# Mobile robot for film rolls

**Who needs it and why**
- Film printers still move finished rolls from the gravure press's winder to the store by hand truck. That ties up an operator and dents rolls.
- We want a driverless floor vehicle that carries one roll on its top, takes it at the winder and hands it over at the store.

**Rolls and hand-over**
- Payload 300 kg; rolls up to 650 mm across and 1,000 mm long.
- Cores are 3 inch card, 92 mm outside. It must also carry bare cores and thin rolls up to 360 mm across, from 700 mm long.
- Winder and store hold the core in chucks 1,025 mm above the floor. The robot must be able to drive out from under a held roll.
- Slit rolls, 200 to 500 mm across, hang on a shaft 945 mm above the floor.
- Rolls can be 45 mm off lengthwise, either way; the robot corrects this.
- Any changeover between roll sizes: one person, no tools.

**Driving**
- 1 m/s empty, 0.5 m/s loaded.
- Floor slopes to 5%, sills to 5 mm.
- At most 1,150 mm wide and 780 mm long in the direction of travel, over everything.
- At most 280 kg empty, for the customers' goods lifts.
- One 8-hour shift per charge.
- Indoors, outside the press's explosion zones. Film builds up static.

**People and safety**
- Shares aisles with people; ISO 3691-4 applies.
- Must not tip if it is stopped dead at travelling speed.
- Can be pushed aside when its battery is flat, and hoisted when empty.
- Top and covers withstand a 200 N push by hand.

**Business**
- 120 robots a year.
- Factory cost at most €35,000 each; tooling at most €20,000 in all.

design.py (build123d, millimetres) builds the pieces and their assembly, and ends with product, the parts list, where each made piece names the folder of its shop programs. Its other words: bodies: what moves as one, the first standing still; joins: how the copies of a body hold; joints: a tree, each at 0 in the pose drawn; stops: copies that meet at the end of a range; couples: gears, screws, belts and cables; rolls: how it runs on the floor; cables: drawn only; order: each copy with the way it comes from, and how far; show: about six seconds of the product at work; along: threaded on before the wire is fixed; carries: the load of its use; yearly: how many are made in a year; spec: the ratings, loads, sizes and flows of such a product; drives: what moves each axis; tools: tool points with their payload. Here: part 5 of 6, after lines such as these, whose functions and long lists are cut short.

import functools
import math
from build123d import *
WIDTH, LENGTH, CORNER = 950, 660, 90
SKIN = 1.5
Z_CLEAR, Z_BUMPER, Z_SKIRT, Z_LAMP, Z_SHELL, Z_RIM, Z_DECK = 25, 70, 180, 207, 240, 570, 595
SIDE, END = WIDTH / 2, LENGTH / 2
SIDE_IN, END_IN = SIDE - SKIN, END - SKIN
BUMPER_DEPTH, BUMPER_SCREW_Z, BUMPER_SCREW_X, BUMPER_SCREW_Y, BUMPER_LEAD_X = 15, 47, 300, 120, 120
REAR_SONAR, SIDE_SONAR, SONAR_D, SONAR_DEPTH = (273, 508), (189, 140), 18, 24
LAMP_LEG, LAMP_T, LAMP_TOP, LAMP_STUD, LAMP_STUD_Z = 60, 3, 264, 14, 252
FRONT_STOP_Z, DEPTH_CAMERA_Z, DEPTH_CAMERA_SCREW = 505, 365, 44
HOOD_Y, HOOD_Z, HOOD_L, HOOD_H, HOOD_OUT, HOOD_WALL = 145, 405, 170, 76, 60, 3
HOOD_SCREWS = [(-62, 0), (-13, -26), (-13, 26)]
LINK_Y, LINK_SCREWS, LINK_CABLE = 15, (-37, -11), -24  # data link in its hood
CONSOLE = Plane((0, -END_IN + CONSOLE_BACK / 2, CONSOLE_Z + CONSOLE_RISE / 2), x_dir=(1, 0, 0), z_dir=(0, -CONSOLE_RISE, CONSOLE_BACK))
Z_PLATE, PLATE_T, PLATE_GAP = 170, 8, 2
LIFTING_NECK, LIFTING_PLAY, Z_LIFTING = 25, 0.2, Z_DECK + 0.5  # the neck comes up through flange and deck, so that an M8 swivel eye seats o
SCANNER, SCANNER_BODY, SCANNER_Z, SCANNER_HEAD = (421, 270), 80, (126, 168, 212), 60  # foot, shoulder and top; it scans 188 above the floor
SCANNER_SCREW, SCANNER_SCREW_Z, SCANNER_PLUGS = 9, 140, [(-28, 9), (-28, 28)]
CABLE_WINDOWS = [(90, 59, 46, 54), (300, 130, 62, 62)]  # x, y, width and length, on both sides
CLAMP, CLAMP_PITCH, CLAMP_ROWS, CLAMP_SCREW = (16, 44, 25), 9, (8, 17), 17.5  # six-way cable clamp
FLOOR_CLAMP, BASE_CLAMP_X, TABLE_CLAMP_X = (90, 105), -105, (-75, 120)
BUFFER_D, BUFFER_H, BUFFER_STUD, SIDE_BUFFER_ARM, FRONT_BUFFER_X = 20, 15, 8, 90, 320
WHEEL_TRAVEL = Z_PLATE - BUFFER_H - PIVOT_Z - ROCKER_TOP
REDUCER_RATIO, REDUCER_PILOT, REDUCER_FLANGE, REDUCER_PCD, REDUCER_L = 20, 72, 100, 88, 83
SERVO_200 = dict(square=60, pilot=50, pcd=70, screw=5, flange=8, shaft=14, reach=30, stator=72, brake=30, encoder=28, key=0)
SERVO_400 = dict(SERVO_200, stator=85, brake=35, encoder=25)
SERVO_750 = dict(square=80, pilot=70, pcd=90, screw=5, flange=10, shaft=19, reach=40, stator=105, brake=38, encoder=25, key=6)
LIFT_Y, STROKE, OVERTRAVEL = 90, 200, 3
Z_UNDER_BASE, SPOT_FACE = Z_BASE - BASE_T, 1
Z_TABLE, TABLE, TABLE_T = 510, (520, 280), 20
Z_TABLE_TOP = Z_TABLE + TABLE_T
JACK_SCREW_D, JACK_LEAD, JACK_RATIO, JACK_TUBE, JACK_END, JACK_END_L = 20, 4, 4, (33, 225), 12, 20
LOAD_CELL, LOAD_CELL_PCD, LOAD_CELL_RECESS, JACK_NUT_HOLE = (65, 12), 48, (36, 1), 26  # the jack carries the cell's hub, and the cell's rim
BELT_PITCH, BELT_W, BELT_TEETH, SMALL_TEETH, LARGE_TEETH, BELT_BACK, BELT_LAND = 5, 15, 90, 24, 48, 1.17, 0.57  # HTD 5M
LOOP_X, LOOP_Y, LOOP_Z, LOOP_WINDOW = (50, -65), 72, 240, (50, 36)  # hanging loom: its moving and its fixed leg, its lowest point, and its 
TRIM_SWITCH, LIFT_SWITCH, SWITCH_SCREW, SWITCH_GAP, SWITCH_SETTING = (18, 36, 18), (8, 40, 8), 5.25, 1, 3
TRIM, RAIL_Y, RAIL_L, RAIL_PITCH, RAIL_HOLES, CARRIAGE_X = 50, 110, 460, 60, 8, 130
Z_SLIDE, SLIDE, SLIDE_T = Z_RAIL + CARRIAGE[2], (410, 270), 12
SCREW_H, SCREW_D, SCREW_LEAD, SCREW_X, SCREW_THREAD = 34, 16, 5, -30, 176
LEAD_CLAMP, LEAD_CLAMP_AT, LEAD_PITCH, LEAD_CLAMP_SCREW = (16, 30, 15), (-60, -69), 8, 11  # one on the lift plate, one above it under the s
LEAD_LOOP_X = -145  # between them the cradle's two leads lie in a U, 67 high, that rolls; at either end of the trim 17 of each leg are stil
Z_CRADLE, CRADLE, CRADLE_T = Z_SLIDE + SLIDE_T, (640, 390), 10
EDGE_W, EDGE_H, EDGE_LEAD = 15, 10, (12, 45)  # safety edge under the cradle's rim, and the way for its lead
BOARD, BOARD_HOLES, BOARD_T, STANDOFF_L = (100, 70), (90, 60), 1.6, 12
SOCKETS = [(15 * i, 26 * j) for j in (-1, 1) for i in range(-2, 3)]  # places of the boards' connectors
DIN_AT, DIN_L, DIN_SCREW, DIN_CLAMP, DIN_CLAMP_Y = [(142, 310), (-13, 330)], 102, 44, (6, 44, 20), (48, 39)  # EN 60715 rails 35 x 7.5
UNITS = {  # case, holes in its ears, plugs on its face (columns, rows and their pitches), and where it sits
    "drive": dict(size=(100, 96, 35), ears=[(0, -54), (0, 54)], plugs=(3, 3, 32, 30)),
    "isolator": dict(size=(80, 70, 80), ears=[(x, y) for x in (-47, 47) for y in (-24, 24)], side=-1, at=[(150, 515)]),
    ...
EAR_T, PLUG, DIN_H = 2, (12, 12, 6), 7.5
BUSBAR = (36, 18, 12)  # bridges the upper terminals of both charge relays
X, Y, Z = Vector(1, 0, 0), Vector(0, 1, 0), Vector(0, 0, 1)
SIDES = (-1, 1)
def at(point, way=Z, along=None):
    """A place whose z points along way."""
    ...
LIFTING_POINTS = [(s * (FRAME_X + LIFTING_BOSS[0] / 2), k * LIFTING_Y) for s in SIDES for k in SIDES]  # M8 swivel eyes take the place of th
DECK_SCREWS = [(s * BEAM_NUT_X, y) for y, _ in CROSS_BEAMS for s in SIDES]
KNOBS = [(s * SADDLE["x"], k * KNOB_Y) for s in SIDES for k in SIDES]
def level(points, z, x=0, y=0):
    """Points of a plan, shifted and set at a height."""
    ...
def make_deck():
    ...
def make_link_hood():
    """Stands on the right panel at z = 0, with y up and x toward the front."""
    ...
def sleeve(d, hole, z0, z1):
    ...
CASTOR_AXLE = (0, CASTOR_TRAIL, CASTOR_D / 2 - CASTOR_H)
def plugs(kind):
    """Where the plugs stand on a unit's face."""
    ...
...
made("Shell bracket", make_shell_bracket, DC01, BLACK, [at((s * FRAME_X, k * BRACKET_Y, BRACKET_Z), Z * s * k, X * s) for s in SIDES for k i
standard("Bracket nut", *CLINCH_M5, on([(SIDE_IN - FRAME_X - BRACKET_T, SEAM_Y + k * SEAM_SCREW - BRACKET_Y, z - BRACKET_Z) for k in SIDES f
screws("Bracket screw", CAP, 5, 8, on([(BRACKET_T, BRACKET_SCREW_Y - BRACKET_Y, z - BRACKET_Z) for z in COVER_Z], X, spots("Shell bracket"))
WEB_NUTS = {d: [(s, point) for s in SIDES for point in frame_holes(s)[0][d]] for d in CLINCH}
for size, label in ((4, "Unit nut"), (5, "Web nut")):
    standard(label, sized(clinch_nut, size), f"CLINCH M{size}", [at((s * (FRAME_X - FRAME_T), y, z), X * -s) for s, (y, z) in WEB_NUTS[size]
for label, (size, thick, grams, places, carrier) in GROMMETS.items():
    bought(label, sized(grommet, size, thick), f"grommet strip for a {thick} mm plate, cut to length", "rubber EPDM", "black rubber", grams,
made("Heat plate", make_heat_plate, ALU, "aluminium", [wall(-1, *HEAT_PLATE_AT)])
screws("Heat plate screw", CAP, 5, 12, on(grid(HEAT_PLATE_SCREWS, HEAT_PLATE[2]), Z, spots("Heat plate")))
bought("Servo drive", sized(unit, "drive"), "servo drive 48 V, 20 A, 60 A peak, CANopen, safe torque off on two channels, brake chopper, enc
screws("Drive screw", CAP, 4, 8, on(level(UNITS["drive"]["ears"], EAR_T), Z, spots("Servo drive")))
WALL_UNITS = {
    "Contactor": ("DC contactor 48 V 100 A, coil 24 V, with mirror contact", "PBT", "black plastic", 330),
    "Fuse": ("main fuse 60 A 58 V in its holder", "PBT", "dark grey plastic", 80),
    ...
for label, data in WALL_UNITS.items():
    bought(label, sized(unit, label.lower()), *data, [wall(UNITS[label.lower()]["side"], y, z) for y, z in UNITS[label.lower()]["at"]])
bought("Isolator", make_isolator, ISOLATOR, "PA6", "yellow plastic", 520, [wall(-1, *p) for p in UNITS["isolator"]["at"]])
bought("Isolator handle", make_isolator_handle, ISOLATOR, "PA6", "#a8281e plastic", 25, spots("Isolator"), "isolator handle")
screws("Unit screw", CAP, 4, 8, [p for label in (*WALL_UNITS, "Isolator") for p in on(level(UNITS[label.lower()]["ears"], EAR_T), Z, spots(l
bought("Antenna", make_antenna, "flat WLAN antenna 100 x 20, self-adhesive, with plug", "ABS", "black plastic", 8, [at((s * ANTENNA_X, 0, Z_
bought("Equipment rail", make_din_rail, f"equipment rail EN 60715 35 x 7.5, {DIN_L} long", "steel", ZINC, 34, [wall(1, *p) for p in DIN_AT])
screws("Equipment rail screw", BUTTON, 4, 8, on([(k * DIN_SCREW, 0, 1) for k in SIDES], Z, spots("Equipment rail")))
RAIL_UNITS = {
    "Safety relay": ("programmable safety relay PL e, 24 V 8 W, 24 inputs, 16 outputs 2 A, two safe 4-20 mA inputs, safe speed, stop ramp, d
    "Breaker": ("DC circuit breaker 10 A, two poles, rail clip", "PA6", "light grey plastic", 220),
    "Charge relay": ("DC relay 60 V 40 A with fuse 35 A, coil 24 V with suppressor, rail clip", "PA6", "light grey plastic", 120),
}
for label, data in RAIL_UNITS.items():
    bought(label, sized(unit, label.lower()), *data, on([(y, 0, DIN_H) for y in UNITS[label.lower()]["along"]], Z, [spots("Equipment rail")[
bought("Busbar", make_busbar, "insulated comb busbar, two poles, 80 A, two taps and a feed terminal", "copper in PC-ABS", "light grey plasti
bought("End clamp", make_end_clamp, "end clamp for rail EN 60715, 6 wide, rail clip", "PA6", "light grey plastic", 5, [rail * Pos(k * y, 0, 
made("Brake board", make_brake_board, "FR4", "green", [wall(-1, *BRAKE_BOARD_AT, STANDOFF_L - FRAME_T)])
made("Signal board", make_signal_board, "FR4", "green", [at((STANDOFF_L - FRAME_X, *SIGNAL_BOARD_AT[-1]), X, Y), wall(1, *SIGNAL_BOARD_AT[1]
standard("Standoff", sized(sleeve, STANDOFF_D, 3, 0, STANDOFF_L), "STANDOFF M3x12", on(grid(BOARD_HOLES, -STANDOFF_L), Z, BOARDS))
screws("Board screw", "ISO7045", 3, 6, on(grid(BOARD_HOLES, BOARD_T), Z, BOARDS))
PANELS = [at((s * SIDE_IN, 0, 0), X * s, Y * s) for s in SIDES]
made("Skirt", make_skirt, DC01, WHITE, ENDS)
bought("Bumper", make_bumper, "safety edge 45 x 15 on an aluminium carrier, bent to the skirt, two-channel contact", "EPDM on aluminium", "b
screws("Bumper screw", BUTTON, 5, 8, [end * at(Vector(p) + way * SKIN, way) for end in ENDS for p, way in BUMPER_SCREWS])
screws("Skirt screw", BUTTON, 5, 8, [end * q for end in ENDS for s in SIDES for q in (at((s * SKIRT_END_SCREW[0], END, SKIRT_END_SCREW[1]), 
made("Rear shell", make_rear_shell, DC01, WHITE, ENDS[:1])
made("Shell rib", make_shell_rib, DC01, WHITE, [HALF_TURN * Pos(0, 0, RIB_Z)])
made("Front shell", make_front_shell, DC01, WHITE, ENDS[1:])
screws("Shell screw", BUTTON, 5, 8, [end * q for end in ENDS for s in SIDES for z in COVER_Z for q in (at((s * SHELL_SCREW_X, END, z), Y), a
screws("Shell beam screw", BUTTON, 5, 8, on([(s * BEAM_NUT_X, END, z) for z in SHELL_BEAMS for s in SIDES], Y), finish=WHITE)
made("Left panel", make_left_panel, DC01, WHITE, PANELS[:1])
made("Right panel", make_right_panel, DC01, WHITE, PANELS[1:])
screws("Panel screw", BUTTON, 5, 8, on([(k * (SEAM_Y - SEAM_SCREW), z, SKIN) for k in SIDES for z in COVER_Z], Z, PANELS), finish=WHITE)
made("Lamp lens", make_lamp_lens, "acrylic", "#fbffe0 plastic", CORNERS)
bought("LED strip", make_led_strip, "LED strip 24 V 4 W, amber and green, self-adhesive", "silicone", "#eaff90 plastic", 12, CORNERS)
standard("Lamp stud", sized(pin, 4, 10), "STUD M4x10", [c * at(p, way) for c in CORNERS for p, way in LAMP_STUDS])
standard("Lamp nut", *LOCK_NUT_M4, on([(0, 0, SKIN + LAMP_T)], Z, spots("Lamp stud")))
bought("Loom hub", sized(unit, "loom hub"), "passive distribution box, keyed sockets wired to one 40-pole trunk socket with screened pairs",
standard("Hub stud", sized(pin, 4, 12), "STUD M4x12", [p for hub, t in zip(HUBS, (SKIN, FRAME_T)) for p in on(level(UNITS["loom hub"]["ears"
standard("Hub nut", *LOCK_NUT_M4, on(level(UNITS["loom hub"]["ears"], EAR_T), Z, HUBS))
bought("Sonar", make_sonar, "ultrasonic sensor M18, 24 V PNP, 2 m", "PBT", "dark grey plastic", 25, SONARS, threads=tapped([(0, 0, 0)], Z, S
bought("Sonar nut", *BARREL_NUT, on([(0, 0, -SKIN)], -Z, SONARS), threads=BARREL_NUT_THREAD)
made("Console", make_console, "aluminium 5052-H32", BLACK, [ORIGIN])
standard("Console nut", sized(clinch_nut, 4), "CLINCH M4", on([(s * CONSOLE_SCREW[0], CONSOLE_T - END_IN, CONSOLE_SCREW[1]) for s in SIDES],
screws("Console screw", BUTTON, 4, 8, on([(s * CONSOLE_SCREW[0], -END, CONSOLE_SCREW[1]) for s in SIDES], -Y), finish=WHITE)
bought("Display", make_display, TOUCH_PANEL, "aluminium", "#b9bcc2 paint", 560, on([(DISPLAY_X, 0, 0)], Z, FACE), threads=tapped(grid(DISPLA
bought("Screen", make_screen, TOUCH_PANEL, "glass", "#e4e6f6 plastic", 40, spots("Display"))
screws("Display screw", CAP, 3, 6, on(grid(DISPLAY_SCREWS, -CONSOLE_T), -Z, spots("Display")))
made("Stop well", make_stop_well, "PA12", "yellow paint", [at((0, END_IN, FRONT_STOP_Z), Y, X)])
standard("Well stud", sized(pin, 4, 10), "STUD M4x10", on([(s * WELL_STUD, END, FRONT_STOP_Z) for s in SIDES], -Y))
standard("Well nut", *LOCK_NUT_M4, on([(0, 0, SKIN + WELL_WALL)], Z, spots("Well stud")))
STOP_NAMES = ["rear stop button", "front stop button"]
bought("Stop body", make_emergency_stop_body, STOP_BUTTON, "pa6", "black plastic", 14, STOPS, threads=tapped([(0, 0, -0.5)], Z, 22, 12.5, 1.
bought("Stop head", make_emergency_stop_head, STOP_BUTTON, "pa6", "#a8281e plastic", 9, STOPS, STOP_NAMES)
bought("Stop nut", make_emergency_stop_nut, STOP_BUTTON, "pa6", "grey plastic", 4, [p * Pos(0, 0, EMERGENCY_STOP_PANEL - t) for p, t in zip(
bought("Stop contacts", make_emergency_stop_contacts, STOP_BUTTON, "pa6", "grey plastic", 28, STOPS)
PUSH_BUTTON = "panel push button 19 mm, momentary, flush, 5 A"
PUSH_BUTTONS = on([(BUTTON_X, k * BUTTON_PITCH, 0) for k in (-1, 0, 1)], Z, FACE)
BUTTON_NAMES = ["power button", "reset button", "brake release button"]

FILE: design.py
bought("Push button", make_panel_push_button_body, PUSH_BUTTON, "stainless steel 304", "stainless steel", 21.6, PUSH_BUTTONS, threads=tapped([(0, 0, 0)], Z, 19, 16, 1, True))
bought("Push button cap", make_panel_push_button_button, PUSH_BUTTON, "stainless steel 304", "stainless steel", 3.6, PUSH_BUTTONS, BUTTON_NAMES)
bought("Push button nut", make_panel_push_button_nut, PUSH_BUTTON, "nickel brass", "nickel", 4.2, PUSH_BUTTONS, threads=tapped([(0, 0, -2)], Z, 19, 3, 1))
bought("Depth camera", make_depth_camera, "depth camera, USB 3, 5 V 3 W", "aluminium", "black paint", 90, [at((0, END_IN, DEPTH_CAMERA_Z), -Y, X)], threads=tapped([(k * DEPTH_CAMERA_SCREW, 0, 0) for k in SIDES], -Z, 4, 8))
screws("Depth camera screw", BUTTON, 4, 8, on([(k * DEPTH_CAMERA_SCREW, END, DEPTH_CAMERA_Z) for k in SIDES], Y))
HOOD = [PANELS[1] * Pos(HOOD_Y, HOOD_Z, SKIN)]
made("Link hood", make_link_hood, "PA12", WHITE, HOOD)
standard("Hood insert", sized(sleeve, 5, 4, -8, 0), "INSERT M4x8", on(level(HOOD_SCREWS, 0), -Z, HOOD))
bought("Data link", make_data_link, "infrared docking data link 24 V 2 W", "ABS", "black plastic", 110, HOOD, threads=tapped([(x, 0, 0) for x in LINK_SCREWS], -Z, 4, 8))
screws("Hood screw", BUTTON, 4, 8, on(level(HOOD_SCREWS + [(x, 0) for x in LINK_SCREWS], -SKIN), -Z, HOOD))
made("Deck", make_deck, "ABS", "#22272c plastic", [Pos(0, 0, Z_RIM)])
bought("Deck washer", sized(sleeve, 15, 5.3, 0, 1), "large or penny washer ISO7093 M5, 15 x 1", "mild steel", "blackened steel", 1.21, on(level(DECK_SCREWS, Z_DECK)))
screws("Deck screw", BUTTON, 5, 12, on([(0, 0, 1)], Z, spots("Deck washer")), finish="blackened steel")
bought("Lifting point washer", sized(sleeve, 40, 8.4, 0, 1.5), "large or penny washer M8, 40 x 1.5", "mild steel", "blackened steel", 14.14, on(level(LIFTING_POINTS, Z_LIFTING)))
screws("Lifting point screw", BUTTON, 8, 16, on([(0, 0, 1.5)], Z, spots("Lifting point washer")), finish="blackened steel")


def copies(name):
    shape = SHAPES[name]()
    return [place * shape for place in spots(name)]


if __name__ == "__main__":
    assembly = Compound(children=[
        *copies("Chassis plate"),  # Chassis plate
        *copies("Cross tube"),  # Cross tube
        *copies("Side tube"),  # Side tube
        *copies("Tube nut"),  # Tube nut
        *copies("Mid tube"),  # Mid tube
        *copies("Lug"),  # Lug
        *copies("Rocker buffer"),  # Rocker buffer
        *copies("Rocker cheek"),  # Rocker cheek
        *copies("Front beam"),  # Front beam
        *copies("Pivot boss"),  # Pivot boss
        *copies("Castor pad"),  # Castor pad
        *copies("Gusset"),  # Gusset
        *copies("Pivot bush"),  # Pivot bush
        *copies("Pivot pin"),  # Pivot pin
        *copies("Keeper"),  # Keeper
        *copies("Keeper screw"),  # Keeper screw
        *copies("Castor plate"),  # Castor plate
        *copies("Castor fork"),  # Castor fork
        *copies("Castor wheel"),  # Castor wheel
        *copies("Castor screw"),  # Castor screw
        *copies("Reducer housing"),  # Reducer housing
        *copies("Reducer output"),  # Reducer output
        *copies("Reducer input"),  # Reducer input
        *copies("Reducer screw"),  # Reducer screw
        *copies("Wheel motor"),  # Wheel motor
        *copies("Wheel rotor"),  # Wheel rotor
        *copies("Wheel encoder"),  # Wheel encoder
        *copies("Wheel brake"),  # Wheel brake
        *copies("Wheel motor screw"),  # Wheel motor screw
        *copies("Wheel hub"),  # Wheel hub
        *copies("Wheel tyre"),  # Wheel tyre
        *copies("Wheel screw"),  # Wheel screw
        *copies("Column"),  # Column
        *copies("Column foot screw"),  # Column foot screw
        *copies("Column head screw"),  # Column head screw
        *copies("Lift base"),  # Lift base
        *copies("Guide bush"),  # Guide bush
        *copies("Guide bush screw"),  # Guide bush screw
        *copies("Jack housing"),  # Jack housing
        *copies("Jack wheel"),  # Jack wheel
        *copies("Jack worm"),  # Jack worm
        *copies("Jack screw"),  # Jack screw
        *copies("Load cell"),  # Load cell
        *copies("Jack nut"),  # Jack nut
        *copies("Jack foot screw"),  # Jack foot screw
        *copies("Cross shaft"),  # Cross shaft
        *copies("Bearing block"),  # Bearing block
        *copies("Bearing block screw"),  # Bearing block screw
        *copies("Shaft bearing inner"),  # Shaft bearing inner
        *copies("Shaft bearing outer"),  # Shaft bearing outer
        *copies("Jack coupling"),  # Jack coupling
        *copies("Coupling key"),  # Coupling key
        *copies("Pulley key"),  # Pulley key
        *copies("Small pulley"),  # Small pulley
        *copies("Large pulley"),  # Large pulley
        *copies("Pulley set screw"),  # Pulley set screw
        *copies("Belt"),  # Belt
        *copies("Motor bracket"),  # Motor bracket
        *copies("Motor bracket screw"),  # Motor bracket screw
        *copies("Lift motor"),  # Lift motor
        *copies("Lift rotor"),  # Lift rotor
        *copies("Lift encoder"),  # Lift encoder
        *copies("Lift brake"),  # Lift brake
        *copies("Lift motor screw"),  # Lift motor screw
        *copies("Lift motor washer"),  # Lift motor washer
        *copies("Lift motor nut"),  # Lift motor nut
        *copies("Tension screw"),  # Tension screw
        *copies("Tension nut"),  # Tension nut
        *copies("Switch post"),  # Switch post
        *copies("Switch post screw"),  # Switch post screw
        *copies("Lift switch"),  # Lift switch
        *copies("Lift switch screw"),  # Lift switch screw
        *copies("Lift plate"),  # Lift plate
        *copies("Guide rod"),  # Guide rod
        *copies("Rod head screw"),  # Rod head screw
        *copies("Rod collar"),  # Rod collar
        *copies("Collar screw"),  # Collar screw
        *copies("Jack head screw"),  # Jack head screw
        *copies("Trim dowel"),  # Trim dowel
        *copies("Rail bed"),  # Rail bed
        *copies("Rail bed screw"),  # Rail bed screw
        *copies("Rail"),  # Rail
        *copies("Rail screw"),  # Rail screw
        *copies("Carriage"),  # Carriage
        *copies("Thrust block"),  # Thrust block
        *copies("Tail block"),  # Tail block
        *copies("Trim motor plate"),  # Trim motor plate
        *copies("Trim block screw"),  # Trim block screw
        *copies("Trim buffer"),  # Trim buffer
        *copies("Ball screw"),  # Ball screw
        *copies("Ball nut"),  # Ball nut
        *copies("Thrust bearing inner"),  # Thrust bearing inner
        *copies("Thrust bearing outer"),  # Thrust bearing outer
        *copies("Bearing retainer"),  # Bearing retainer
        *copies("Retainer screw"),  # Retainer screw
        *copies("Bearing spacer"),  # Bearing spacer
        *copies("Bearing lock nut"),  # Bearing lock nut
        *copies("Tail bearing inner"),  # Tail bearing inner
        *copies("Tail bearing outer"),  # Tail bearing outer
        *copies("Circlip"),  # Circlip
        *copies("Trim coupling"),  # Trim coupling
        *copies("Trim motor"),  # Trim motor
        *copies("Trim rotor"),  # Trim rotor
        *copies("Trim encoder"),  # Trim encoder
        *copies("Trim brake"),  # Trim brake
        *copies("Trim motor screw"),  # Trim motor screw
        *copies("Trim switch"),  # Trim switch
        *copies("Trim switch screw"),  # Trim switch screw
        *copies("Junction box"),  # Junction box
        *copies("Junction screw"),  # Junction screw
        *copies("Cable clamp"),  # Cable clamp
        *copies("Cable clamp screw"),  # Cable clamp screw
        *copies("Shroud"),  # Shroud
        *copies("Shroud screw"),  # Shroud screw
        *copies("Nut block"),  # Nut block
        *copies("Ball nut screw"),  # Ball nut screw
        *copies("Slide plate"),  # Slide plate
        *copies("Carriage screw"),  # Carriage screw
        *copies("Nut block screw"),  # Nut block screw
        *copies("Lead clamp"),  # Lead clamp
        *copies("Lead clamp screw"),  # Lead clamp screw
        *copies("Cradle plate"),  # Cradle plate
        *copies("Cradle edge"),  # Cradle edge
        *copies("Cradle screw"),  # Cradle screw
        *copies("Cradle dowel"),  # Cradle dowel
        *copies("Vee dowel"),  # Vee dowel
        *copies("Vee top"),  # Vee top
        *copies("Vee cheek"),  # Vee cheek
        *copies("Vee pad"),  # Vee pad
        *copies("Saddle top"),  # Saddle top
        *copies("Saddle cheek"),  # Saddle cheek
        *copies("Saddle pad"),  # Saddle pad
        *copies("Vee foot"),  # Vee foot
        *copies("Vee screw"),  # Vee screw
        *copies("Saddle foot"),  # Saddle foot
        *copies("Riser"),  # Riser
        *copies("Saddle sole"),  # Saddle sole
        *copies("Saddle screw"),  # Saddle screw
        *copies("Knob bush"),  # Knob bush
        *copies("Star knob"),  # Star knob
        *copies("Knob stud"),  # Knob stud
        *copies("Roll sensor"),  # Roll sensor
        *copies("Roll sensor nut"),  # Roll sensor nut
        *copies("Film roll"),  # Film roll
        *copies("Roll core"),  # Roll core
        *copies("Scanner bracket"),  # Scanner bracket
        *copies("Scanner bracket screw"),  # Scanner bracket screw
        *copies("Scanner"),  # Scanner
        *copies("Scanner screw"),  # Scanner screw
        *copies("Floor camera"),  # Floor camera
        *copies("Floor camera screw"),  # Floor camera screw
        *copies("Skirt stay"),  # Skirt stay
        *copies("Apron"),  # Apron
        *copies("Hanger screw"),  # Hanger screw
        *copies("Stay nut"),  # Stay nut
        *copies("Apron nut"),  # Apron nut
        *copies("Hand charge socket"),  # Hand charge socket
        *copies("Charge block"),  # Charge block
        *copies("Charge pad"),  # Charge pad
        *copies("Socket screw"),  # Socket screw
        *copies("Battery"),  # Battery
        *copies("Battery tray"),  # Battery tray
        *copies("Tray nut"),  # Tray nut
        *copies("Battery washer"),  # Battery washer
        *copies("Battery screw"),  # Battery screw
        *copies("Brake resistor"),  # Brake resistor
        *copies("Precharge resistor"),  # Precharge resistor
        *copies("Release battery"),  # Release battery
        *copies("Floor unit screw"),  # Floor unit screw
        *copies("Left frame"),  # Left frame
        *copies("Right frame"),  # Right frame
        *copies("Frame washer"),  # Frame washer
        *copies("Frame screw"),  # Frame screw
        *copies("Frame nut"),  # Frame nut
        *copies("Lifting boss"),  # Lifting boss
        *copies("Cross beam"),  # Cross beam
        *copies("Beam nut"),  # Beam nut
        *copies("Beam screw"),  # Beam screw
        *copies("Deck ledge"),  # Deck ledge
        *copies("Ledge nut"),  # Ledge nut
        *copies("Ledge screw"),  # Ledge screw
        *copies("Shell bracket"),  # Shell bracket
        *copies("Bracket nut"),  # Bracket nut
        *copies("Bracket screw"),  # Bracket screw
        *copies("Unit nut"),  # Unit nut
        *copies("Web nut"),  # Web nut
        *copies("Window grommet"),  # Window grommet
        *copies("Inner grommet"),  # Inner grommet
        *copies("Outer grommet"),  # Outer grommet
        *copies("Base grommet"),  # Base grommet
        *copies("Table grommet"),  # Table grommet
        *copies("Heat plate"),  # Heat plate
        *copies("Heat plate screw"),  # Heat plate screw
        *copies("Servo drive"),  # Servo drive
        *copies("Drive screw"),  # Drive screw
        *copies("Contactor"),  # Contactor
        *copies("Fuse"),  # Fuse
        *copies("Controller"),  # Controller
        *copies("Converter"),  # Converter
        *copies("Router"),  # Router
        *copies("Isolator"),  # Isolator
        *copies("Isolator handle"),  # Isolator handle
        *copies("Unit screw"),  # Unit screw
        *copies("Antenna"),  # Antenna
        *copies("Equipment rail"),  # Equipment rail
        *copies("Equipment rail screw"),  # Equipment rail screw
        *copies("Safety relay"),  # Safety relay
        *copies("Breaker"),  # Breaker
        *copies("Charge relay"),  # Charge relay
        *copies("Busbar"),  # Busbar
        *copies("End clamp"),  # End clamp
        *copies("Brake board"),  # Brake board
        *copies("Signal board"),  # Signal board
        *copies("Standoff"),  # Standoff
        *copies("Board screw"),  # Board screw
        *copies("Skirt"),  # Skirt
        *copies("Bumper"),  # Bumper
        *copies("Bumper screw"),  # Bumper screw
        *copies("Skirt screw"),  # Skirt screw
        *copies("Rear shell"),  # Rear shell
        *copies("Shell rib"),  # Shell rib
        *copies("Front shell"),  # Front shell
        *copies("Shell screw"),  # Shell screw
        *copies("Shell beam screw"),  # Shell beam screw
        *copies("Left panel"),  # Left panel
        *copies("Right panel"),  # Right panel
        *copies("Panel screw"),  # Panel screw
        *copies("Lamp lens"),  # Lamp lens
        *copies("LED strip"),  # LED strip
        *copies("Lamp stud"),  # Lamp stud
        *copies("Lamp nut"),  # Lamp nut
        *copies("Loom hub"),  # Loom hub
        *copies("Hub stud"),  # Hub stud
        *copies("Hub nut"),  # Hub nut
        *copies("Sonar"),  # Sonar
        *copies("Sonar nut"),  # Sonar nut
        *copies("Console"),  # Console
        *copies("Console nut"),  # Console nut
        *copies("Console screw"),  # Console screw
        *copies("Display"),  # Display
        *copies("Screen"),  # Screen
        *copies("Display screw"),  # Display screw
        *copies("Stop well"),  # Stop well
        *copies("Well stud"),  # Well stud
        *copies("Well nut"),  # Well nut
        *copies("Stop body"),  # Stop body
        *copies("Stop head"),  # Stop head
        *copies("Stop nut"),  # Stop nut
        *copies("Stop contacts"),  # Stop contacts
        *copies("Push button"),  # Push button
        *copies("Push button cap"),  # Push button cap
        *copies("Push button nut"),  # Push button nut
        *copies("Depth camera"),  # Depth camera
        *copies("Depth camera screw"),  # Depth camera screw
        *copies("Link hood"),  # Link hood
        *copies("Hood insert"),  # Hood insert
        *copies("Data link"),  # Data link
        *copies("Hood screw"),  # Hood screw
        *copies("Deck"),  # Deck
        *copies("Deck washer"),  # Deck washer
        *copies("Deck screw"),  # Deck screw
        *copies("Lifting point washer"),  # Lifting point washer
        *copies("Lifting point screw"),  # Lifting point screw
    ])


# ================================================================ how the pieces hold, move and go together
def each(name, *numbers):
    """The names of a piece's copies: all of them, or those numbered."""
    return [f"{name}-{n}" for n in numbers or range(1, len(PLACES[name]) + 1)]


def share(name, k, parts):
    """The k-th of so many equal shares of a piece's copies."""
    size = len(PLACES[name]) // parts
    return each(name)[k * size:(k + 1) * size]


def joined(how, many, few):
    """Shares the first copies out evenly among the second; a piece's name stands for all its copies."""
    many, few = (each(n) if isinstance(n, str) else n for n in (many, few))
    return [[copy, few[k * len(few) // len(many)], how] for k, copy in enumerate(many)]


def xyz(vector):
    return [round(v, 3) + 0.0 for v in vector]


def place_of(copy):
    name, number = copy.rsplit("-", 1)
    return spots(name)[int(number) - 1]


def axis_of(copy):
    return Plane(place_of(copy)).z_dir


def put(copies, way=Z, travel=700, **more):
    """One step; a piece's name stands for all its copies."""
    copies = each(copies) if isinstance(copies, str) else copies
    return [{"put": copies, **({"from": xyz(way), "travel": travel} if way is not None and "path" not in more else {}), **more}]


def push(copies, sense=1, travel=60):
    """Steps that bring copies in along their own axes, one for each side."""
    copies = each(copies) if isinstance(copies, str) else copies
    ways = {}
    for copy in copies:
        ways.setdefault(tuple(xyz(axis_of(copy) * sense)), []).append(copy)
    return [step for way, some in ways.items() for step in put(some, way, travel)]


def group(name, steps, way=Z, travel=700, **more):
    """Built aside, then brought in as one."""
    return [{"group": name, "steps": steps}] + put([f"@{name}"], way, travel, **more)


def first(*names):
    return put([name if name[-1].isdigit() else f"{name}-1" for name in names], None)


def one_of(names, k):
    return [f"{name}-{k + 1}" for name in names]


def hinge(name, on, moves, place, axis, **more):
    return {"name": name, "type": "hinge", "on": on, "moves": moves, "at": xyz(place.position), "axis": xyz(axis), **more}


def button(name, parts, travel):
    """A head that its unit's own spring holds out."""
    return {"name": name, "type": "slide", "on": "chassis", "moves": name, "at": xyz(place_of(parts[0]).position), "axis": xyz(-axis_of(parts[0])), "range": [0, travel], "holds_by": parts}


STOP_PARTS = ["Stop body", "Stop head"]
BODIES = {"chassis": []}
for label, places in PLACES.items():
    for number, (_, carrier) in enumerate(places, 1):
        BODIES.setdefault(carrier, []).append(f"{label}-{number}")

# Welds are MAG, laid in a jig before coating; the shell's rib is spot welded.
JOINS = [
    *joined("weld", each("Cross tube") + each("Side tube") + each("Mid tube") + each("Lug"), "Chassis plate"),
    *[[a, b, "weld"] for a in each("Side tube") for b in each("Cross tube") + each("Mid tube")],
    *joined("weld", ["Cross tube-1", "Mid tube-1"], "Battery tray"), *joined("weld", "Shell rib", "Rear shell"),
    *joined("weld", "Lifting boss", ["Left frame-1", "Right frame-1"]),
    *joined("weld", "Pivot boss", each("Rocker cheek") + each("Front beam")),
    *joined("weld", "Castor pad", each("Rocker cheek") + each("Front beam", 1, 1)),
    *joined("weld", "Gusset", "Rocker cheek"), *joined("weld", "Gusset", each("Castor pad", 1, 2)),
    *[j for arm in ("Vee", "Saddle") for j in joined("weld", f"{arm} cheek", f"{arm} top") + joined("glue", f"{arm} pad", f"{arm} top")],
    *[[foot, cheek, "weld"] for arm in ("Vee", "Saddle") for k in (0, 1) for foot in share(f"{arm} foot", k, 2) for cheek in share(f"{arm} cheek", k, 2)],
    # Bushes are r7 in H7 and bearing seats k5, all drawn at their nominal size
    *joined("press", "Pivot bush", "Pivot boss"),
    *joined("press", "Shaft bearing inner", "Cross shaft"),
    *joined("press", each("Thrust bearing inner") + each("Tail bearing inner"), "Ball screw"),
    *joined("press", "Cradle dowel", "Slide plate"), *joined("press", "Vee dowel", "Vee foot"), *joined("press", "Trim dowel", "Lift plate"),
    *joined("clamp", "Wheel rotor", "Reducer input"),
    *joined("clamp", "Jack coupling", "Cross shaft"), *joined("clamp", "Jack coupling", "Jack worm"),
    *joined("clamp", each("Ball screw") + each("Trim rotor"), "Trim coupling"),
    *[j for label in RAIL_UNITS for j in joined("clamp", label, each("Equipment rail", UNITS[label.lower()]["rail"] + 1))],
    *joined("clamp", "End clamp", "Equipment rail"), *joined("clamp", each("Charge relay"), "Busbar"), *joined("crimp", "Tube nut", "Side tube"),
    *joined("press", "Stay nut", "Skirt stay"), *joined("press", "Apron nut", "Apron"), *joined("press", "Ledge nut", "Deck ledge"),
    *[[copy, f"{HAND[s].title()} frame-1", "press"] for size, label in ((4, "Unit nut"), (5, "Web nut")) for copy, (s, _) in zip(each(label), WEB_NUTS[size])],
    *joined("press", "Frame nut", ["Left frame-1", "Right frame-1"]), *joined("press", "Tray nut", "Battery tray"), *joined("press", "Hub stud", ["Shell rib-1", "Right frame-1"]),
    *joined("press", "Standoff", ["Left frame-1", "Left frame-1", "Right frame-1"]),
    *joined("press", "Beam nut", "Cross beam"), *joined("press", "Bracket nut", "Shell bracket"), *joined("press", "Console nut", "Console"),
    *joined("press", "Lamp stud", ["Rear shell-1", "Front shell-1"]), *joined("press", "Well stud", "Front shell"), *joined("press", "Hood insert", "Link hood"),
    *joined("press", "Charge pad", "Charge block"),  # moulded in by the block's maker
    *joined("snap", "Circlip", "Ball screw"),
    *joined("glue", "LED strip", "Lamp lens"), *joined("glue", "Antenna", "Deck"), *joined("glue", "Cradle edge", "Cradle plate"),
    *[["Film roll-1", pad, "rests"] for pad in each("Saddle pad")],
]

SIDE_ROCK = round(math.degrees(math.atan(WHEEL_TRAVEL / (SIDE_BUFFER_ARM + BUFFER_D / 2))), 1)
FRONT_ROCK = round(math.degrees(math.atan(WHEEL_TRAVEL / (FRONT_BUFFER_X + BUFFER_D / 2))), 2)
JOINTS = [
    *[hinge(ROCKERS[k], "chassis", ROCKERS[k], PIVOTS[k], X, range=[-SIDE_ROCK, SIDE_ROCK], holds_by="load") for k in (0, 1)],
    hinge("front beam", "chassis", "front beam", PIVOTS[2], Y, range=[-FRONT_ROCK, FRONT_ROCK], holds_by="load"),
    *[hinge(name, ROCKERS[k], name, AXLES[k], X) for names in (WHEELS, WHEEL_ROTORS) for k, name in enumerate(names)],
    *[hinge(name, CASTOR_CARRIERS[k], name, CASTORS[k], Z) for k, name in enumerate(CASTOR_NAMES)],
    *[hinge(f"{name} wheel", name, f"{name} wheel", CASTORS[k] * Pos(CASTOR_AXLE), X) for k, name in enumerate(CASTOR_NAMES)],
    {"name": "lift", "type": "slide", "on": "chassis", "moves": "lift table", "at": [0, LIFT_Y, Z_TABLE], "axis": [0, 0, 1], "range": [-OVERTRAVEL, STROKE + OVERTRAVEL]},
    *[hinge(f"{HAND[s]} jack wheel", "chassis", f"{HAND[s]} jack wheel", jack, Z) for s, jack in zip(SIDES, JACKS)],
    hinge("cross shaft", "chassis", "cross shaft", SHAFT, X),
    hinge("lift rotor", "chassis", "lift rotor", LIFT_MOTOR, X),
    {"name": "trim", "type": "slide", "on": "lift table", "moves": "cradle", "at": [0, LIFT_Y, Z_SLIDE], "axis": [1, 0, 0], "range": [-TRIM - OVERTRAVEL, TRIM + OVERTRAVEL]},
    hinge("trim screw", "lift table", "trim screw", TRIM_AXIS, X),
    hinge("isolator handle", "chassis", "isolator handle", place_of("Isolator-1"), -X, range=[0, 90], holds_by=["Isolator-1", "Isolator handle-1"]),
    *[button(name, one_of(STOP_PARTS, k), EMERGENCY_STOP_TRAVEL) for k, name in enumerate(STOP_NAMES)],
    *[button(name, one_of(["Push button", "Push button cap"], k), PANEL_PUSH_BUTTON_TRAVEL) for k, name in enumerate(BUTTON_NAMES)],
]

STOPS_MET = [
    *[{"joint": ROCKERS[k], "at": way * SIDE_ROCK, "between": [f"Rocker cheek-{k + 1}", share("Rocker buffer", k, 3)[way > 0]]} for k in (0, 1) for way in SIDES],
    *[{"joint": "front beam", "at": way * FRONT_ROCK, "between": ["Front beam-1", share("Rocker buffer", 2, 3)[way < 0]]} for way in SIDES],
    {"joint": "lift", "at": -OVERTRAVEL, "between": ["Lift plate-1", "Guide bush-1"]},
    {"joint": "lift", "at": STROKE + OVERTRAVEL, "between": ["Rod collar-1", "Guide bush-1"]},
    *[{"joint": "trim", "at": way * (TRIM + OVERTRAVEL), "between": ["Nut block-1", each("Trim buffer")[way > 0]]} for way in SIDES],
]

COUPLES = [
    *[{"follows": WHEEL_ROTORS[k], "drive": WHEELS[k], "ratio": REDUCER_RATIO, "between": one_of(["Reducer input", "Reducer output"], k), "unit": True} for k in (0, 1)],
    *[{"follows": f"{HAND[s]} jack wheel", "drive": "lift", "ratio": -360 / JACK_LEAD, "between": one_of(["Jack wheel", "Jack screw"], k), "unit": True} for k, s in enumerate(SIDES)],
    {"follows": "cross shaft", "drive": "left jack wheel", "ratio": JACK_RATIO, "between": ["Jack worm-1", "Jack wheel-1"], "unit": True},
    {"follows": "lift rotor", "drive": "cross shaft", "ratio": LARGE_TEETH / SMALL_TEETH, "between": ["Small pulley-1", "Large pulley-1"], "belt": "Belt-1"},
    {"follows": "trim screw", "drive": "trim", "ratio": -360 / SCREW_LEAD, "between": ["Ball screw-1", "Ball nut-1"], "unit": True},
]

# Wheel: 1.27 N m x 20 x 0.9. Lift: 2.39 N m x 2 x 4 on a lead of 4, efficiency 0.15 with the belt. Trim: 0.64 N m on a lead of 5, efficiency 0.87.
DRIVES = [
    *[{"joint": WHEELS[k], "by": one_of(["Wheel motor", "Wheel rotor"], k), "rated": 23, "peak": 69, "speed": 716, "brake": True} for k in (0, 1)],
    {"joint": "lift", "by": ["Lift motor-1", "Lift rotor-1"], "rated": 4500, "peak": 9000, "speed": 20, "brake": True},
    {"joint": "trim", "by": ["Trim motor-1", "Trim rotor-1"], "rated": 700, "peak": 2000, "speed": 25, "brake": True},
]

CASTOR_PARTS = ["Castor plate", "Castor fork", "Castor wheel"]
JACK_PARTS = ["Jack housing", "Jack wheel", "Jack worm", "Jack screw"]


def motor_parts(name, k=0):
    return one_of([f"{name} {part}" for part in ("motor", "rotor", "encoder", "brake")], k)


def clamp_steps(*numbers):
    return push(each("Cable clamp", *numbers), travel=140) + push([copy for n in numbers for copy in share("Cable clamp screw", n - 1, len(CLAMPS))], travel=140)


def lead_clamp_steps(k):
    return push(one_of(["Lead clamp"], k), travel=100) + push(share("Lead clamp screw", k, 2), travel=100)


def grommet_steps(*names):
    return [step for name in names for step in put(name, None, in_place="threaded")]


def castor_steps(k):
    return put(one_of(CASTOR_PARTS, k), -Z, 150) + push(share("Castor screw", k, 4), travel=110)


def rocker_steps(k):
    out = X * SIDES[k]
    weldment = first(f"Rocker cheek-{k + 1}") + put(one_of(["Pivot boss"], k), out, 150) + put(one_of(["Castor pad"], k), out, 150) + put(one_of(["Gusset"], k), Z, 80)
    drive = put(one_of(["Reducer housing", "Reducer output", "Reducer input"], k), -out, 120) + push(share("Reducer screw", k, 2), travel=100)
    drive += put(motor_parts("Wheel", k), -out, 80) + push(share("Wheel motor screw", k, 2), travel=160)
    drive += put(one_of(["Wheel hub", "Wheel tyre"], k), out, 150) + push(share("Wheel screw", k, 2), travel=100)
    return group(ROCKERS[k], weldment + push(share("Pivot bush", k, 3)) + drive + castor_steps(k), -Z, 200)


def front_beam_steps():
    weldment = first("Front beam") + put(["Pivot boss-3"], Y, 150) + put(each("Castor pad", 3, 4), -Z, 80)
    return group("front beam", weldment + push(share("Pivot bush", 2, 3)) + castor_steps(2) + castor_steps(3), -Z, 200)


def drive_train_steps():
    steps = first("Cross shaft") + put(["Pulley key-2"], Z, 30) + put("Large pulley", X, 120) + push(["Pulley set screw-2"])
    steps += put("Belt", None, in_place="threaded")
    for k, s in enumerate(SIDES):
        steps += put(one_of(["Shaft bearing inner", "Shaft bearing outer"], k), X * s, 80) + put(one_of(["Bearing block"], k), X * s, 80)
        steps += put(one_of(["Coupling key"], k), Z, 60) + put(one_of(["Jack coupling"], k), X * s, 60)
        steps += put(one_of(JACK_PARTS, k), X * s, 100)
    return group("drive train", steps + push("Load cell") + push("Jack nut"), Z, 300)


def lift_base_steps():
    steps = first("Lift base") + put("Guide bush", -Z, 130) + push("Guide bush screw") + clamp_steps(3) + grommet_steps("Base grommet")
    steps += group("tensioner", first("Tension screw") + put("Tension nut", -Z, 80), Z, 120)
    steps += drive_train_steps() + push("Jack foot screw", travel=260) + push("Bearing block screw", travel=260)
    motor = first(*motor_parts("Lift")) + put(["Pulley key-1"], Z, 70)
    motor += put("Motor bracket", X, 80) + push("Lift motor screw", travel=200) + push("Lift motor washer") + push("Lift motor nut")
    steps += group("lift motor", motor, -Z, 200) + push("Motor bracket screw", travel=120) + put("Small pulley", X, 60) + push(["Pulley set screw-1"])
    return steps + put("Column", -Z, 100) + push("Column head screw", travel=150)


def lift_table_steps():
    screw = first("Ball screw", "Ball nut") + put("Nut block", X, 140) + push("Ball nut screw", travel=130)
    thrust = first("Thrust block") + push(["Trim buffer-1"])
    screw += group("thrust block", thrust, -X, 80)
    for k in (0, 1):
        screw += put(one_of(["Thrust bearing inner", "Thrust bearing outer"], k), -X, 80)
    screw += put("Bearing retainer", -X, 60) + push("Retainer screw") + put("Bearing spacer", -X, 60) + put("Bearing lock nut", -X, 60) + put("Trim coupling", -X, 60)
    screw += put(["Tail bearing inner-1", "Tail bearing outer-1"], X, 40) + put("Circlip", X, 30) + group("tail block", first("Tail block") + push(["Trim buffer-2"]), X, 60)
    steps = first("Lift plate") + put("Guide rod", -Z, 60) + push("Rod head screw") + push("Trim dowel") + put("Rail bed", Z, 60) + push("Rail bed screw")
    steps += clamp_steps(4, 5) + lead_clamp_steps(0) + grommet_steps("Table grommet") + put("Rail", Z, 60) + push("Rail screw")
    for k, s in enumerate(SIDES):
        steps += put(share("Carriage", k, 2), X * s, 200)
    steps += group("trim screw", screw, Z, 100) + put("Trim motor plate", Z, 100) + push("Trim block screw")
    steps += put("Trim switch", Z, 100) + push("Trim switch screw", travel=100) + put("Junction box", Z, 100) + push("Junction screw", travel=100)
    steps = group("lift table", steps, Z, 400) + push("Jack head screw", travel=120)
    steps += put(motor_parts("Trim"), -X, 300) + push("Trim motor screw", travel=250)
    steps += put("Rod collar", -Z, 120) + push("Collar screw", travel=120)
    slide = first("Slide plate") + lead_clamp_steps(1)
    return steps + group("slide plate", slide, Z, 100) + push("Carriage screw") + push("Nut block screw") + put("Cradle dowel", Z, 40)


def lift_steps():
    """The lift is built and set on a bench, where every screw can be reached, and then stood on the chassis."""
    steps = group("lift", lift_base_steps() + lift_table_steps(), Z, 300) + push("Column foot screw", travel=120)
    for k, s in enumerate(SIDES):
        steps += put(one_of(["Shroud"], k), Y * s, 400)
    return steps + push("Shroud screw", travel=250)


def with_nuts(name, nuts, way, travel=200, **more):
    """Each copy of a sheet takes its clinch nuts before it is fitted."""
    count = len(PLACES[name])
    return [step for k in range(count) for step in group(f"{name.lower()} {k + 1}", first(f"{name}-{k + 1}") + push(share(nuts, k, count), travel=15), way(k), travel, **more)]


def hub_steps(k):
    return push(share("Hub stud", k, 2), -1, 20) + push(one_of(["Loom hub"], k)) + push(share("Hub nut", k, 2), travel=40)


def frame_steps():
    steps = []
    for k, (name, standoffs) in enumerate((("Left frame", each("Standoff")[:8]), ("Right frame", each("Standoff")[8:]))):
        nuts = share("Frame nut", k, 2) + [copy for copy in each("Unit nut") + each("Web nut") if place_of(copy).position.X * SIDES[k] > 0]
        frame = first(name) + push(share("Lifting boss", k, 2), -1) + push(nuts, travel=15) + push(standoffs, -1, 30)
        steps += group(name.lower(), frame + (hub_steps(1) if k else []), X * SIDES[k], 200) + put(share("Frame washer", k, 2), X * SIDES[k], 150)
    steps += push("Frame screw", travel=400) + with_nuts("Cross beam", "Beam nut", lambda k: axis_of(f"Cross beam-{k + 1}")) + push("Beam screw", travel=150)
    steps += with_nuts("Deck ledge", "Ledge nut", lambda k: Z) + push("Ledge screw", travel=150) + grommet_steps("Window grommet")
    for name, fixing in (("Heat plate", "Heat plate screw"), ("Servo drive", "Drive screw"), ("Equipment rail", "Equipment rail screw")):
        steps += push(name, travel=150) + push(fixing, travel=150)
    for name in WALL_UNITS:
        steps += push(name, travel=150)
    steps += put(["Isolator-1", "Isolator handle-1"], -X, 150) + push("Unit screw", travel=150)
    rails = (["End clamp-1", "Safety relay-1", "End clamp-2"], ["End clamp-3", "Breaker-1", *each("Charge relay"), "End clamp-4"])
    for (y, _), units, past in zip(DIN_AT, rails, (50, 22)):
        for copy in units:
            steps += put([copy], None, path=[[0, y + DIN_L / 2 + past - place_of(copy).position.Y, 0], [150, 0, 0]])
    steps += push("Busbar", travel=150) + push("Brake board", travel=150) + push("Signal board", travel=150) + push("Board screw", travel=150)
    return steps + with_nuts("Shell bracket", "Bracket nut", lambda k: X * SIDES[k // 2]) + push("Bracket screw", travel=100)


def stop_steps(k):
    return put(one_of(STOP_PARTS, k), axis_of(f"Stop body-{k + 1}"), 60) + push([f"Stop nut-{k + 1}"], -1) + push([f"Stop contacts-{k + 1}"], -1)


def cover_steps():
    steps = []
    for k, s in enumerate(SIDES):
        skirt = first(f"Skirt-{k + 1}") + put(one_of(["Bumper"], k), -Z, 80) + push(share("Bumper screw", k, 2))
        steps += group(f"skirt {k + 1}", skirt, Y * s, 400)
    steps += push("Skirt screw") + push(each("Sonar", 3, 4)) + push(each("Sonar nut", 3, 4), travel=25)
    console = first("Console") + push("Console nut", travel=15) + put(["Display-1", "Screen-1"], CONSOLE.z_dir, 100) + push("Display screw")
    console += stop_steps(0) + [step for k in range(3) for step in push(one_of(["Push button", "Push button cap"], k))] + push("Push button nut", -1)
    extras = (hub_steps(0) + push(each("Sonar", 1, 2)) + push(each("Sonar nut", 1, 2)) + group("console", console, Z, 200) + push("Console screw"),
              push("Well stud", -1, 20) + push("Stop well", -1) + push("Well nut", travel=40) + stop_steps(1) + push("Depth camera") + push("Depth camera screw"))
    for k, name in enumerate(("Rear shell", "Front shell")):
        shell = first(name) + ([] if k else put("Shell rib", Y, 150)) + push(share("Lamp stud", k, 2), -1, 20)
        for n in (2 * k, 2 * k + 1):
            shell += group(f"lamp {n + 1}", first(f"Lamp lens-{n + 1}") + put(one_of(["LED strip"], n), Z, 60), -Z, 60)
        steps += group(name.lower(), shell + push(share("Lamp nut", k, 2), travel=25) + extras[k], Y * SIDES[k], 300)
    hood = group("hood", first("Link hood") + push("Hood insert", travel=20), X, 100)
    steps += push("Shell screw") + push("Shell beam screw") + put("Left panel", -X, 100)
    steps += group("right panel", first("Right panel") + put("Data link", X, 60) + hood + push("Hood screw"), X, 100) + push("Panel screw")
    steps += group("deck", first("Deck") + push("Antenna"), Z, 100)
    return steps + push("Deck washer") + push("Deck screw") + push("Lifting point washer") + push("Lifting point screw")


def arm_steps(arm, k):
    return first(f"{arm} top-{k + 1}") + put(share(f"{arm} cheek", k, 2), -Z, 140) + put(share(f"{arm} foot", k, 2), -Z, 40) + push(share(f"{arm} pad", k, 2))


def cradle_steps():
    steps = first("Cradle plate") + push("Knob bush")
    for k in (0, 1):
        steps += group(f"vee {k + 1}", arm_steps("Vee", k) + put(share("Vee dowel", k, 2), -Z, 30), Z, 200)
    steps += push("Vee screw", travel=120)
    steps += group("roll sensor", first("Roll sensor") + put(["Roll sensor nut-1"], -Z, 60), -Z, 80) + put(["Roll sensor nut-2"], Z, 220)
    return group("cradle", steps + put("Cradle edge", -Z, 60), Z, 100) + push("Cradle screw", travel=220)


def saddle_steps():
    """Each saddle is a unit that goes on from above, and comes off the same way."""
    steps = []
    for k in (0, 1):
        saddle = arm_steps("Saddle", k) + put(share("Riser", k, 2), -Z, 60) + put(one_of(["Saddle sole"], k), -Z, 60) + push(share("Saddle screw", k, 2), travel=80)
        steps += group(f"saddle {k + 1}", saddle, Z, 200)
    return steps + [step for k in range(len(KNOBS)) for step in push(one_of(["Star knob", "Knob stud"], k), travel=220)]


ORDER = [
    *first("Chassis plate"), *put("Cross tube", Z, 100), *put("Side tube", Z, 100), *put("Mid tube", Z, 100), *put("Lug", -Z, 100),
    *with_nuts("Battery tray", "Tray nut", lambda k: Z), *push("Rocker buffer", travel=100), *push("Tube nut"), *grommet_steps("Inner grommet", "Outer grommet"),
    *[step for name in FLOOR_UNITS for step in push(name, travel=250)], *push("Floor unit screw", travel=250),
    *group("switch post", first("Switch post") + push("Lift switch") + push("Lift switch screw"), Z, 300), *push("Switch post screw", travel=260),
    *[step for k, s in enumerate(SIDES) for step in group(f"scanner {k + 1}", first(f"Scanner bracket-{k + 1}") + put(one_of(["Scanner"], k), (X + Y).normalized() * s, 80) + push(share("Scanner screw", k, 2)), -Z, 150)],
    *push("Scanner bracket screw", travel=120),
    *lift_steps(),
    *clamp_steps(1, 2), *rocker_steps(0), *rocker_steps(1), *front_beam_steps(),
    *push("Pivot pin", travel=200), *[step for copy in each("Keeper") for step in put([copy], None, path=[[0, 0, 5], xyz(axis_of(copy) * 30), [0, 0, -200]])], *push("Keeper screw", travel=60),
    *put("Floor camera", -Z, 200), *push("Floor camera screw", travel=200),
    *with_nuts("Skirt stay", "Stay nut", lambda k: -Z), *with_nuts("Apron", "Apron nut", lambda k: -Z), *push("Hanger screw", travel=200),
    *put("Hand charge socket", -X, 60), *put(each("Charge block") + each("Charge pad"), X, 60), *push("Socket screw", travel=30),
    *frame_steps(), *put("Battery", -Y, 300), *push("Battery washer", travel=120), *push("Battery screw", travel=120), *cover_steps(), *cradle_steps(), *saddle_steps(),
    *put(["Film roll-1", "Roll core-1"], Z, 200),
]

# ================================================================ cables
def motor_plugs(name, m):
    out = m["square"] / 2 + 12
    depths = {"motor": m["stator"] - 15, "brake": m["stator"] + m["brake"] / 2, "encoder": m["stator"] + m["brake"] + m["encoder"] / 2}
    return {f"{name} {part}": [((0, out, -depth), Y)] for part, depth in depths.items()}


STRIP_FACE = (CORNER - SKIN - LAMP_T - 2, 10 - LAMP_LEG, (Z_LAMP + Z_SHELL) / 2)

TERMINALS = {
    **{name: [(Vector(p) + Z * PLUG[2], Z) for p in plugs(kind)] for name, kind in [(n, n.lower()) for n in (*WALL_UNITS, *RAIL_UNITS, *FLOOR_UNITS, "Loom hub")] + [("Servo drive", "drive"), ("Junction box", "junction")]},
    **motor_plugs("Wheel", SERVO_400), **motor_plugs("Lift", SERVO_750), **motor_plugs("Trim", SERVO_200),
    **dict.fromkeys(("Brake board", "Signal board"), [((*p, BOARD_T), Z) for p in SOCKETS]),
    "Lift switch": [((0, -LIFT_SWITCH[1] / 2, LIFT_SWITCH[2] / 2), -Y)],
    "Trim switch": [((0, -13, TRIM_SWITCH[2]), Z)],
    **dict.fromkeys(("Charge block", "Hand charge socket"), [((x, 0, -16), -Z) for x in (0, 16, -16)]),
    "Isolator": [(Vector(p) + way * PLUG[2], way) for p, way in ISOLATOR_PLUGS],
    "Busbar": [((BUSBAR_X + BUSBAR[0] / 2, 0, BUSBAR[2] / 2), X)],
    "Load cell": [((LOAD_CELL[0] / 2 + PLUG[2], 0, LOAD_CELL[1] / 2), X)],
    "Antenna": [((0, 0, PLUG[2]), Z)],
    "Cradle edge": [((0, EDGE_W - CRADLE[1] / 2, -EDGE_H / 2), Y)],
    "Battery": [(Vector(p) - Y * PLUG[2], -Y) for p in BATTERY_PLUGS],
    "Scanner": [((-SCANNER_BODY / 2 - PLUG[2], y, z), -X) for y, z in SCANNER_PLUGS],
    "Floor camera": [((0, 32 + PLUG[2], 18), Y)],
    "Depth camera": [((0, 0, 25 + PLUG[2]), Z)],
    "Data link": [((LINK_CABLE, 0, -PLUG[2]), -Z)],
    "Display": [((k * 20, 0, -30 - PLUG[2]), -Z) for k in SIDES],
    "Stop contacts": [((EMERGENCY_STOP_BLOCK_W / 2, k * EMERGENCY_STOP_BLOCK_L / 2, 8 - EMERGENCY_STOP_DEEP), Y * k) for k in SIDES],
    "Push button": [((0, 0, -PANEL_PUSH_BUTTON_DEPTH - PANEL_PUSH_BUTTON_TAB_L), -Z)],
    "Sonar": [((0, 0, -SONAR_DEPTH), -Z)],
    "Roll sensor": [((0, 0, 0), -Z)],
    "Bumper": [((BUMPER_LEAD_X, END, BUMPER_SCREW_Z), -Y)],
    "LED strip": [(STRIP_FACE, -X), ((STRIP_FACE[1], STRIP_FACE[0], STRIP_FACE[2]), -Y)],
}


def terminal(name):
    """The body, point and direction of a plug, named as copy:number."""
    copy, _, number = name.partition(":")
    plug = Plane(place_of(copy) * at(*TERMINALS[copy.rsplit("-", 1)[0]][int(number or 1) - 1]))
    return next(body for body, copies in BODIES.items() if copy in copies), plug.origin, plug.z_dir


def cable(d, colour, start, end, legs):
    """A cable from plug to plug, bent at three diameters or more.

    Its legs: "x50" runs to x = 50, "x" to the far plug's x, "x50,z20" slants, "a30" goes 30 straight out of the plug,
    and "|" lies in the free loop between two bodies, which is as wide as its legs allow.
    """
    (body, origin, out), (far_body, goal, _) = terminal(start), terminal(end)
    corners, loop = [origin], None
    for leg in legs.split():
        if leg == "|":
            loop = len(corners)
        elif leg[0] == "a":
            corners.append(origin + out * float(leg[1:]))
        else:
            to = {part[0]: float(part[1:]) if part[1:] else getattr(goal, part[0].upper()) for part in leg.split(",")}
            corners.append(Vector(*[to.get(axis, now) for axis, now in zip("xyz", corners[-1])]))
    through = [[body, xyz(origin), xyz(out)]]
    for k, (before, corner, after) in enumerate(zip(corners, corners[1:], corners[2:]), 1):
        ways = (corner - before).normalized(), (after - corner).normalized()
        cut = 3.1 * d * math.tan(math.radians(ways[0].get_angle(ways[1]) / 2))
        if loop and k in (loop - 1, loop):
            cut = max(cut, 0.45 * min((corner - before).length, (after - corner).length))
        carrier = far_body if loop and k >= loop else body
        for point, way in ((corner - ways[0] * cut, ways[0]), (corner + ways[1] * cut, ways[1])):
            if cut and (point - Vector(through[-1][1])).length > 1 and (point - goal).length > 1:
                through.append([carrier, xyz(point), xyz(way)])
    return {"d": d, "finish": f"{colour} rubber", "through": through + [[far_body, xyz(goal), xyz((goal - corners[-2]).normalized())]]}


def rocker_loop(side, lane):
    """From a wheel motor's plug round to the clamp under the chassis plate, and up through its window."""
    return f"y{FLOOR_CLAMP[1] + 50} | x{side * (FLOOR_CLAMP[0] + lane * CLAMP_PITCH)},z{Z_PLATE - CLAMP_ROWS[0]} y{CABLE_WINDOWS[0][1] - 9} "


def lift_loop(side, lane, approach):
    """From a plug by its approach into a clamp on that side of the lift plate, down in a hanging loop, and up to the clamp under the base."""
    y, shift = LIFT_Y + LOOP_Y + lane * CLAMP_PITCH, side * CLAMP_PITCH
    way = approach.format(lane=y, row=Z_TABLE_TOP + CLAMP_ROWS[1])
    return f"{way} x{LOOP_X[0] + shift} z{LOOP_Z - shift} | x{LOOP_X[1] - shift} z{Z_UNDER_BASE - CLAMP_ROWS[side > 0]} "


def trim_loop(lane, approach):
    """From a plug on the cradle by its approach through the clamp under the slide plate, round the rolling U, and back through the clamp on the lift plate."""
    way = approach.format(lane=LIFT_Y + LEAD_CLAMP_AT[1] + lane * LEAD_PITCH / 2, row=Z_SLIDE - LEAD_CLAMP[2] / 2)
    return f"{way} x{LEAD_LOOP_X} | z{Z_TABLE_TOP + LEAD_CLAMP[2] / 2} x{LEAD_CLAMP_AT[0] + 24} "


# Supply rails
#   Both poles of the battery, fused at 80 A, run straight to the isolator, which is worked from outside and takes a padlock. At OFF every rail but the hand release is dead.
#     Two of its four poles feed the loads and two the charge busbar, linked on the battery's side only, so at OFF no charger reaches a load.
#   48 V traction: isolator -> 60 A fuse -> two contactors in series -> four servo drives in a chain, fed with plus at one end and minus at the other.
#     Contactor 2 closes first and fills the drives through the 22 ohm resistor that bridges contactor 1 (2.4 A); contactor 1 follows after a second.
#     Drive 1 lift (19 A), drive 2 trim (6 A), drives 3 and 4 left and right wheel (11 A each); each has a motor and an encoder cable, and CAN with logic supply.
#     Drive 2's chopper puts what a full battery can't take back into the braking resistor (8.5 A).
#     The red and black cores are 10 mm2; the links between the drives and the charging leads are flat twins of 2 x 10 mm2, drawn by their thickness.
#   48 V charge, 30 A: contact block -> charge relay 1, or hand socket -> charge relay 2, each with its 35 A fuse -> busbar -> the isolator's charge poles -> battery.
#     Both inlets are dead until their relay closes. The right signal board closes relay 1 at the station; a robot that can't get there sleeps with a tenth of its charge left.
#     The hand charger closes relay 2 with its own 24 V, through two pilot contacts, and its voltage wakes the management board, so a flat battery charges too.
#     The plug's other two pilot contacts tell the safety relay, which bars travel.
#   The power button wakes the battery's management board and puts it to sleep, which switches every rail but the hand release.
#   24 V control: isolator -> 10 A breaker -> converter, 8 A -> controller, router, display, safety relay, both signal boards and the release battery's charger.
#     The controller feeds and reads both cameras and the data link. It is master of CAN (drives; battery) and of RS-485 (signal boards and junction box),
#     and its outputs tell the brake board which brake to open. Ethernet joins it, the scanners and the display to the router, which has an antenna on each side.
#     Each signal board drives two corner lamps and reads two sonars; the right one also has the lift switches and charge relay 1,
#     the left one the lift table's junction box with the trim switches and the roll sensor, which has no part in safety.
#   24 V safe: safety relay, 2 A an output -> both scanners, the drives' safe torque off (one chain, two channels), each contactor's coil,
#     and the brake board -> wheel brakes (0.3 A each), lift brake (0.5 A) and trim brake (0.25 A).
#     It reads both stop buttons, both bumpers, the cradle's edge, both scanners, the reset button and the contactors' mirror contacts, which bar a start after a weld.
#     It feeds and reads both load cells, 4-20 mA each, through the junction box. It allows 1 m/s only while each reads its half of the bare table and 10 kg more at most,
#     the saddles included (135 J then, where tipping takes 139 J); more weight, less than the table's own, a table that rests on its stop or a broken lead means 0.5 m/s.
#     From the wheel and lift encoders, looped through their drives, it knows speed, direction and height, and selects the scanners' fields:
#     1.1 m ahead at 1 m/s, 0.8 m at 0.5 m/s, and a narrow one that clears the rack at 0.15 m/s, the limit for docking and for a raised lift.
#     A warning field slows the robot. A protective field has the controller ramp it down at 1.1 m/s2, and the relay watches that ramp (SS1-r of IEC 61800-5-2):
#     torque goes off and the brakes close at standstill, or within 0.05 s once a wheel passes its speed limit or is 0.1 m/s above the ramp.
#     With 0.12 s to react and a controller that fails at the worst moment, 5% downhill, it stops in 0.69 m from 1 m/s, and with 300 kg in 0.41 m from 0.5 m/s;
#     with 10% for worn brakes, and 0.25 m for the scanner's error and a foot under its plane, the fields must be 1.01 m and 0.70 m long.
#     The contactors stay closed, and it goes on by itself two seconds after the field has cleared; after a missed ramp it waits for the reset button.
#     A stop button ramps it down likewise, then drops the contactors too; it and the edges need the reset button.
#     A pressed bumper allows only creeping away from it, and the cradle's edge stops lift and trim within 3 mm and allows only raising.
#   24 V hand release: release battery, 2 A -> hold-to-run button on the console -> brake board -> the isolator's OFF contact -> wheel brakes only.
#     So it works only with all else switched off, and can't open a brake of a running robot. The safety relay reads back the button's line and the wheel brakes' rail,
#     and bars travel if the one is live, or the other without its own output: a stuck button or a short is found before the robot moves.
CABLES = [
    # 48 V traction rail
    cable(7, "red", "Battery-1:1", "Isolator-1:1", "y-260 x-320 y-190 z515 y50 x-365 z580 y x z"),
    cable(7, "black", "Battery-1:2", "Isolator-1:2", "y-260 z485 x-340 y80 x z580 y z"),
    cable(7, "red", "Isolator-1:4", "Fuse-1:2", "z385 x-365 y210 x-420 z340 y z x"),
    cable(7, "red", "Fuse-1:1", "Contactor-2:1", "x-410 y125 x-455 y z x"),
    cable(7, "red", "Contactor-2:3", "Contactor-1:3", "x-440 y x"),
    cable(7, "red", "Contactor-1:1", "Servo drive-1:1", "x-440 z375 y70 z260 y z x"),
    cable(8, "grey", "Servo drive-1:3", "Servo drive-3:1", "x-425 y x"),
    cable(8, "grey", "Servo drive-3:3", "Servo drive-4:3", "x-425 z x"),
    cable(8, "grey", "Servo drive-4:1", "Servo drive-2:3", "x-425 y x"),
    cable(7, "black", "Isolator-1:6", "Servo drive-2:1", "z450 x-465 z400 x-420 y z x"),
    cable(4, "red", "Contactor-1:6", "Precharge resistor-1:1", "x-430 y70 x-325 y x z"),
    cable(4, "red", "Contactor-1:4", "Precharge resistor-1:2", "x-435 y80 z320 x-340 y x z"),
    cable(6, "grey", "Brake resistor-1", "Servo drive-2:5", "z y50 x-420 y x"),
    # charging
    cable(9, "grey", "Hand charge socket-1:1", "Charge relay-2:1", "x-380 y130 x-320 z185 y70 x325 z x455 z245 y z x"),
    cable(9, "grey", "Isolator-1:5", "Busbar-1", "z435 y60 x-340 y305 x335 y60 x z y"),
    cable(9, "grey", "Charge block-1", "Charge relay-1:1", "x380 y140 x320 z360 y60 x455 y z x"),
    cable(4, "blue", "Signal board-2:5", "Charge relay-1:2", "x390 y30 z x440 y x"),
    cable(4, "blue", "Hand charge socket-1:3", "Charge relay-2:2", "x-440 z160 y120 x-285 z185 y90 x340 z320 y50 x440 z355 y z x"),
    # 24 V control rail
    cable(9, "grey", "Isolator-1:7", "Breaker-1:2", "z445 y60 x-340 y305 x335 y60 x455 y z x"),
    cable(7, "grey", "Breaker-1:1", "Converter-1:4", "x450 z350 y z x"),
    cable(5, "blue", "Converter-1:6", "Controller-1:1", "x410 y-110 z x445 y x"),
    cable(5, "blue", "Converter-1:7", "Router-1:1", "x410 y-60 z455 y z x"),
    cable(5, "blue", "Converter-1:3", "Safety relay-1:1", "x410 z330 x465 z y x"),
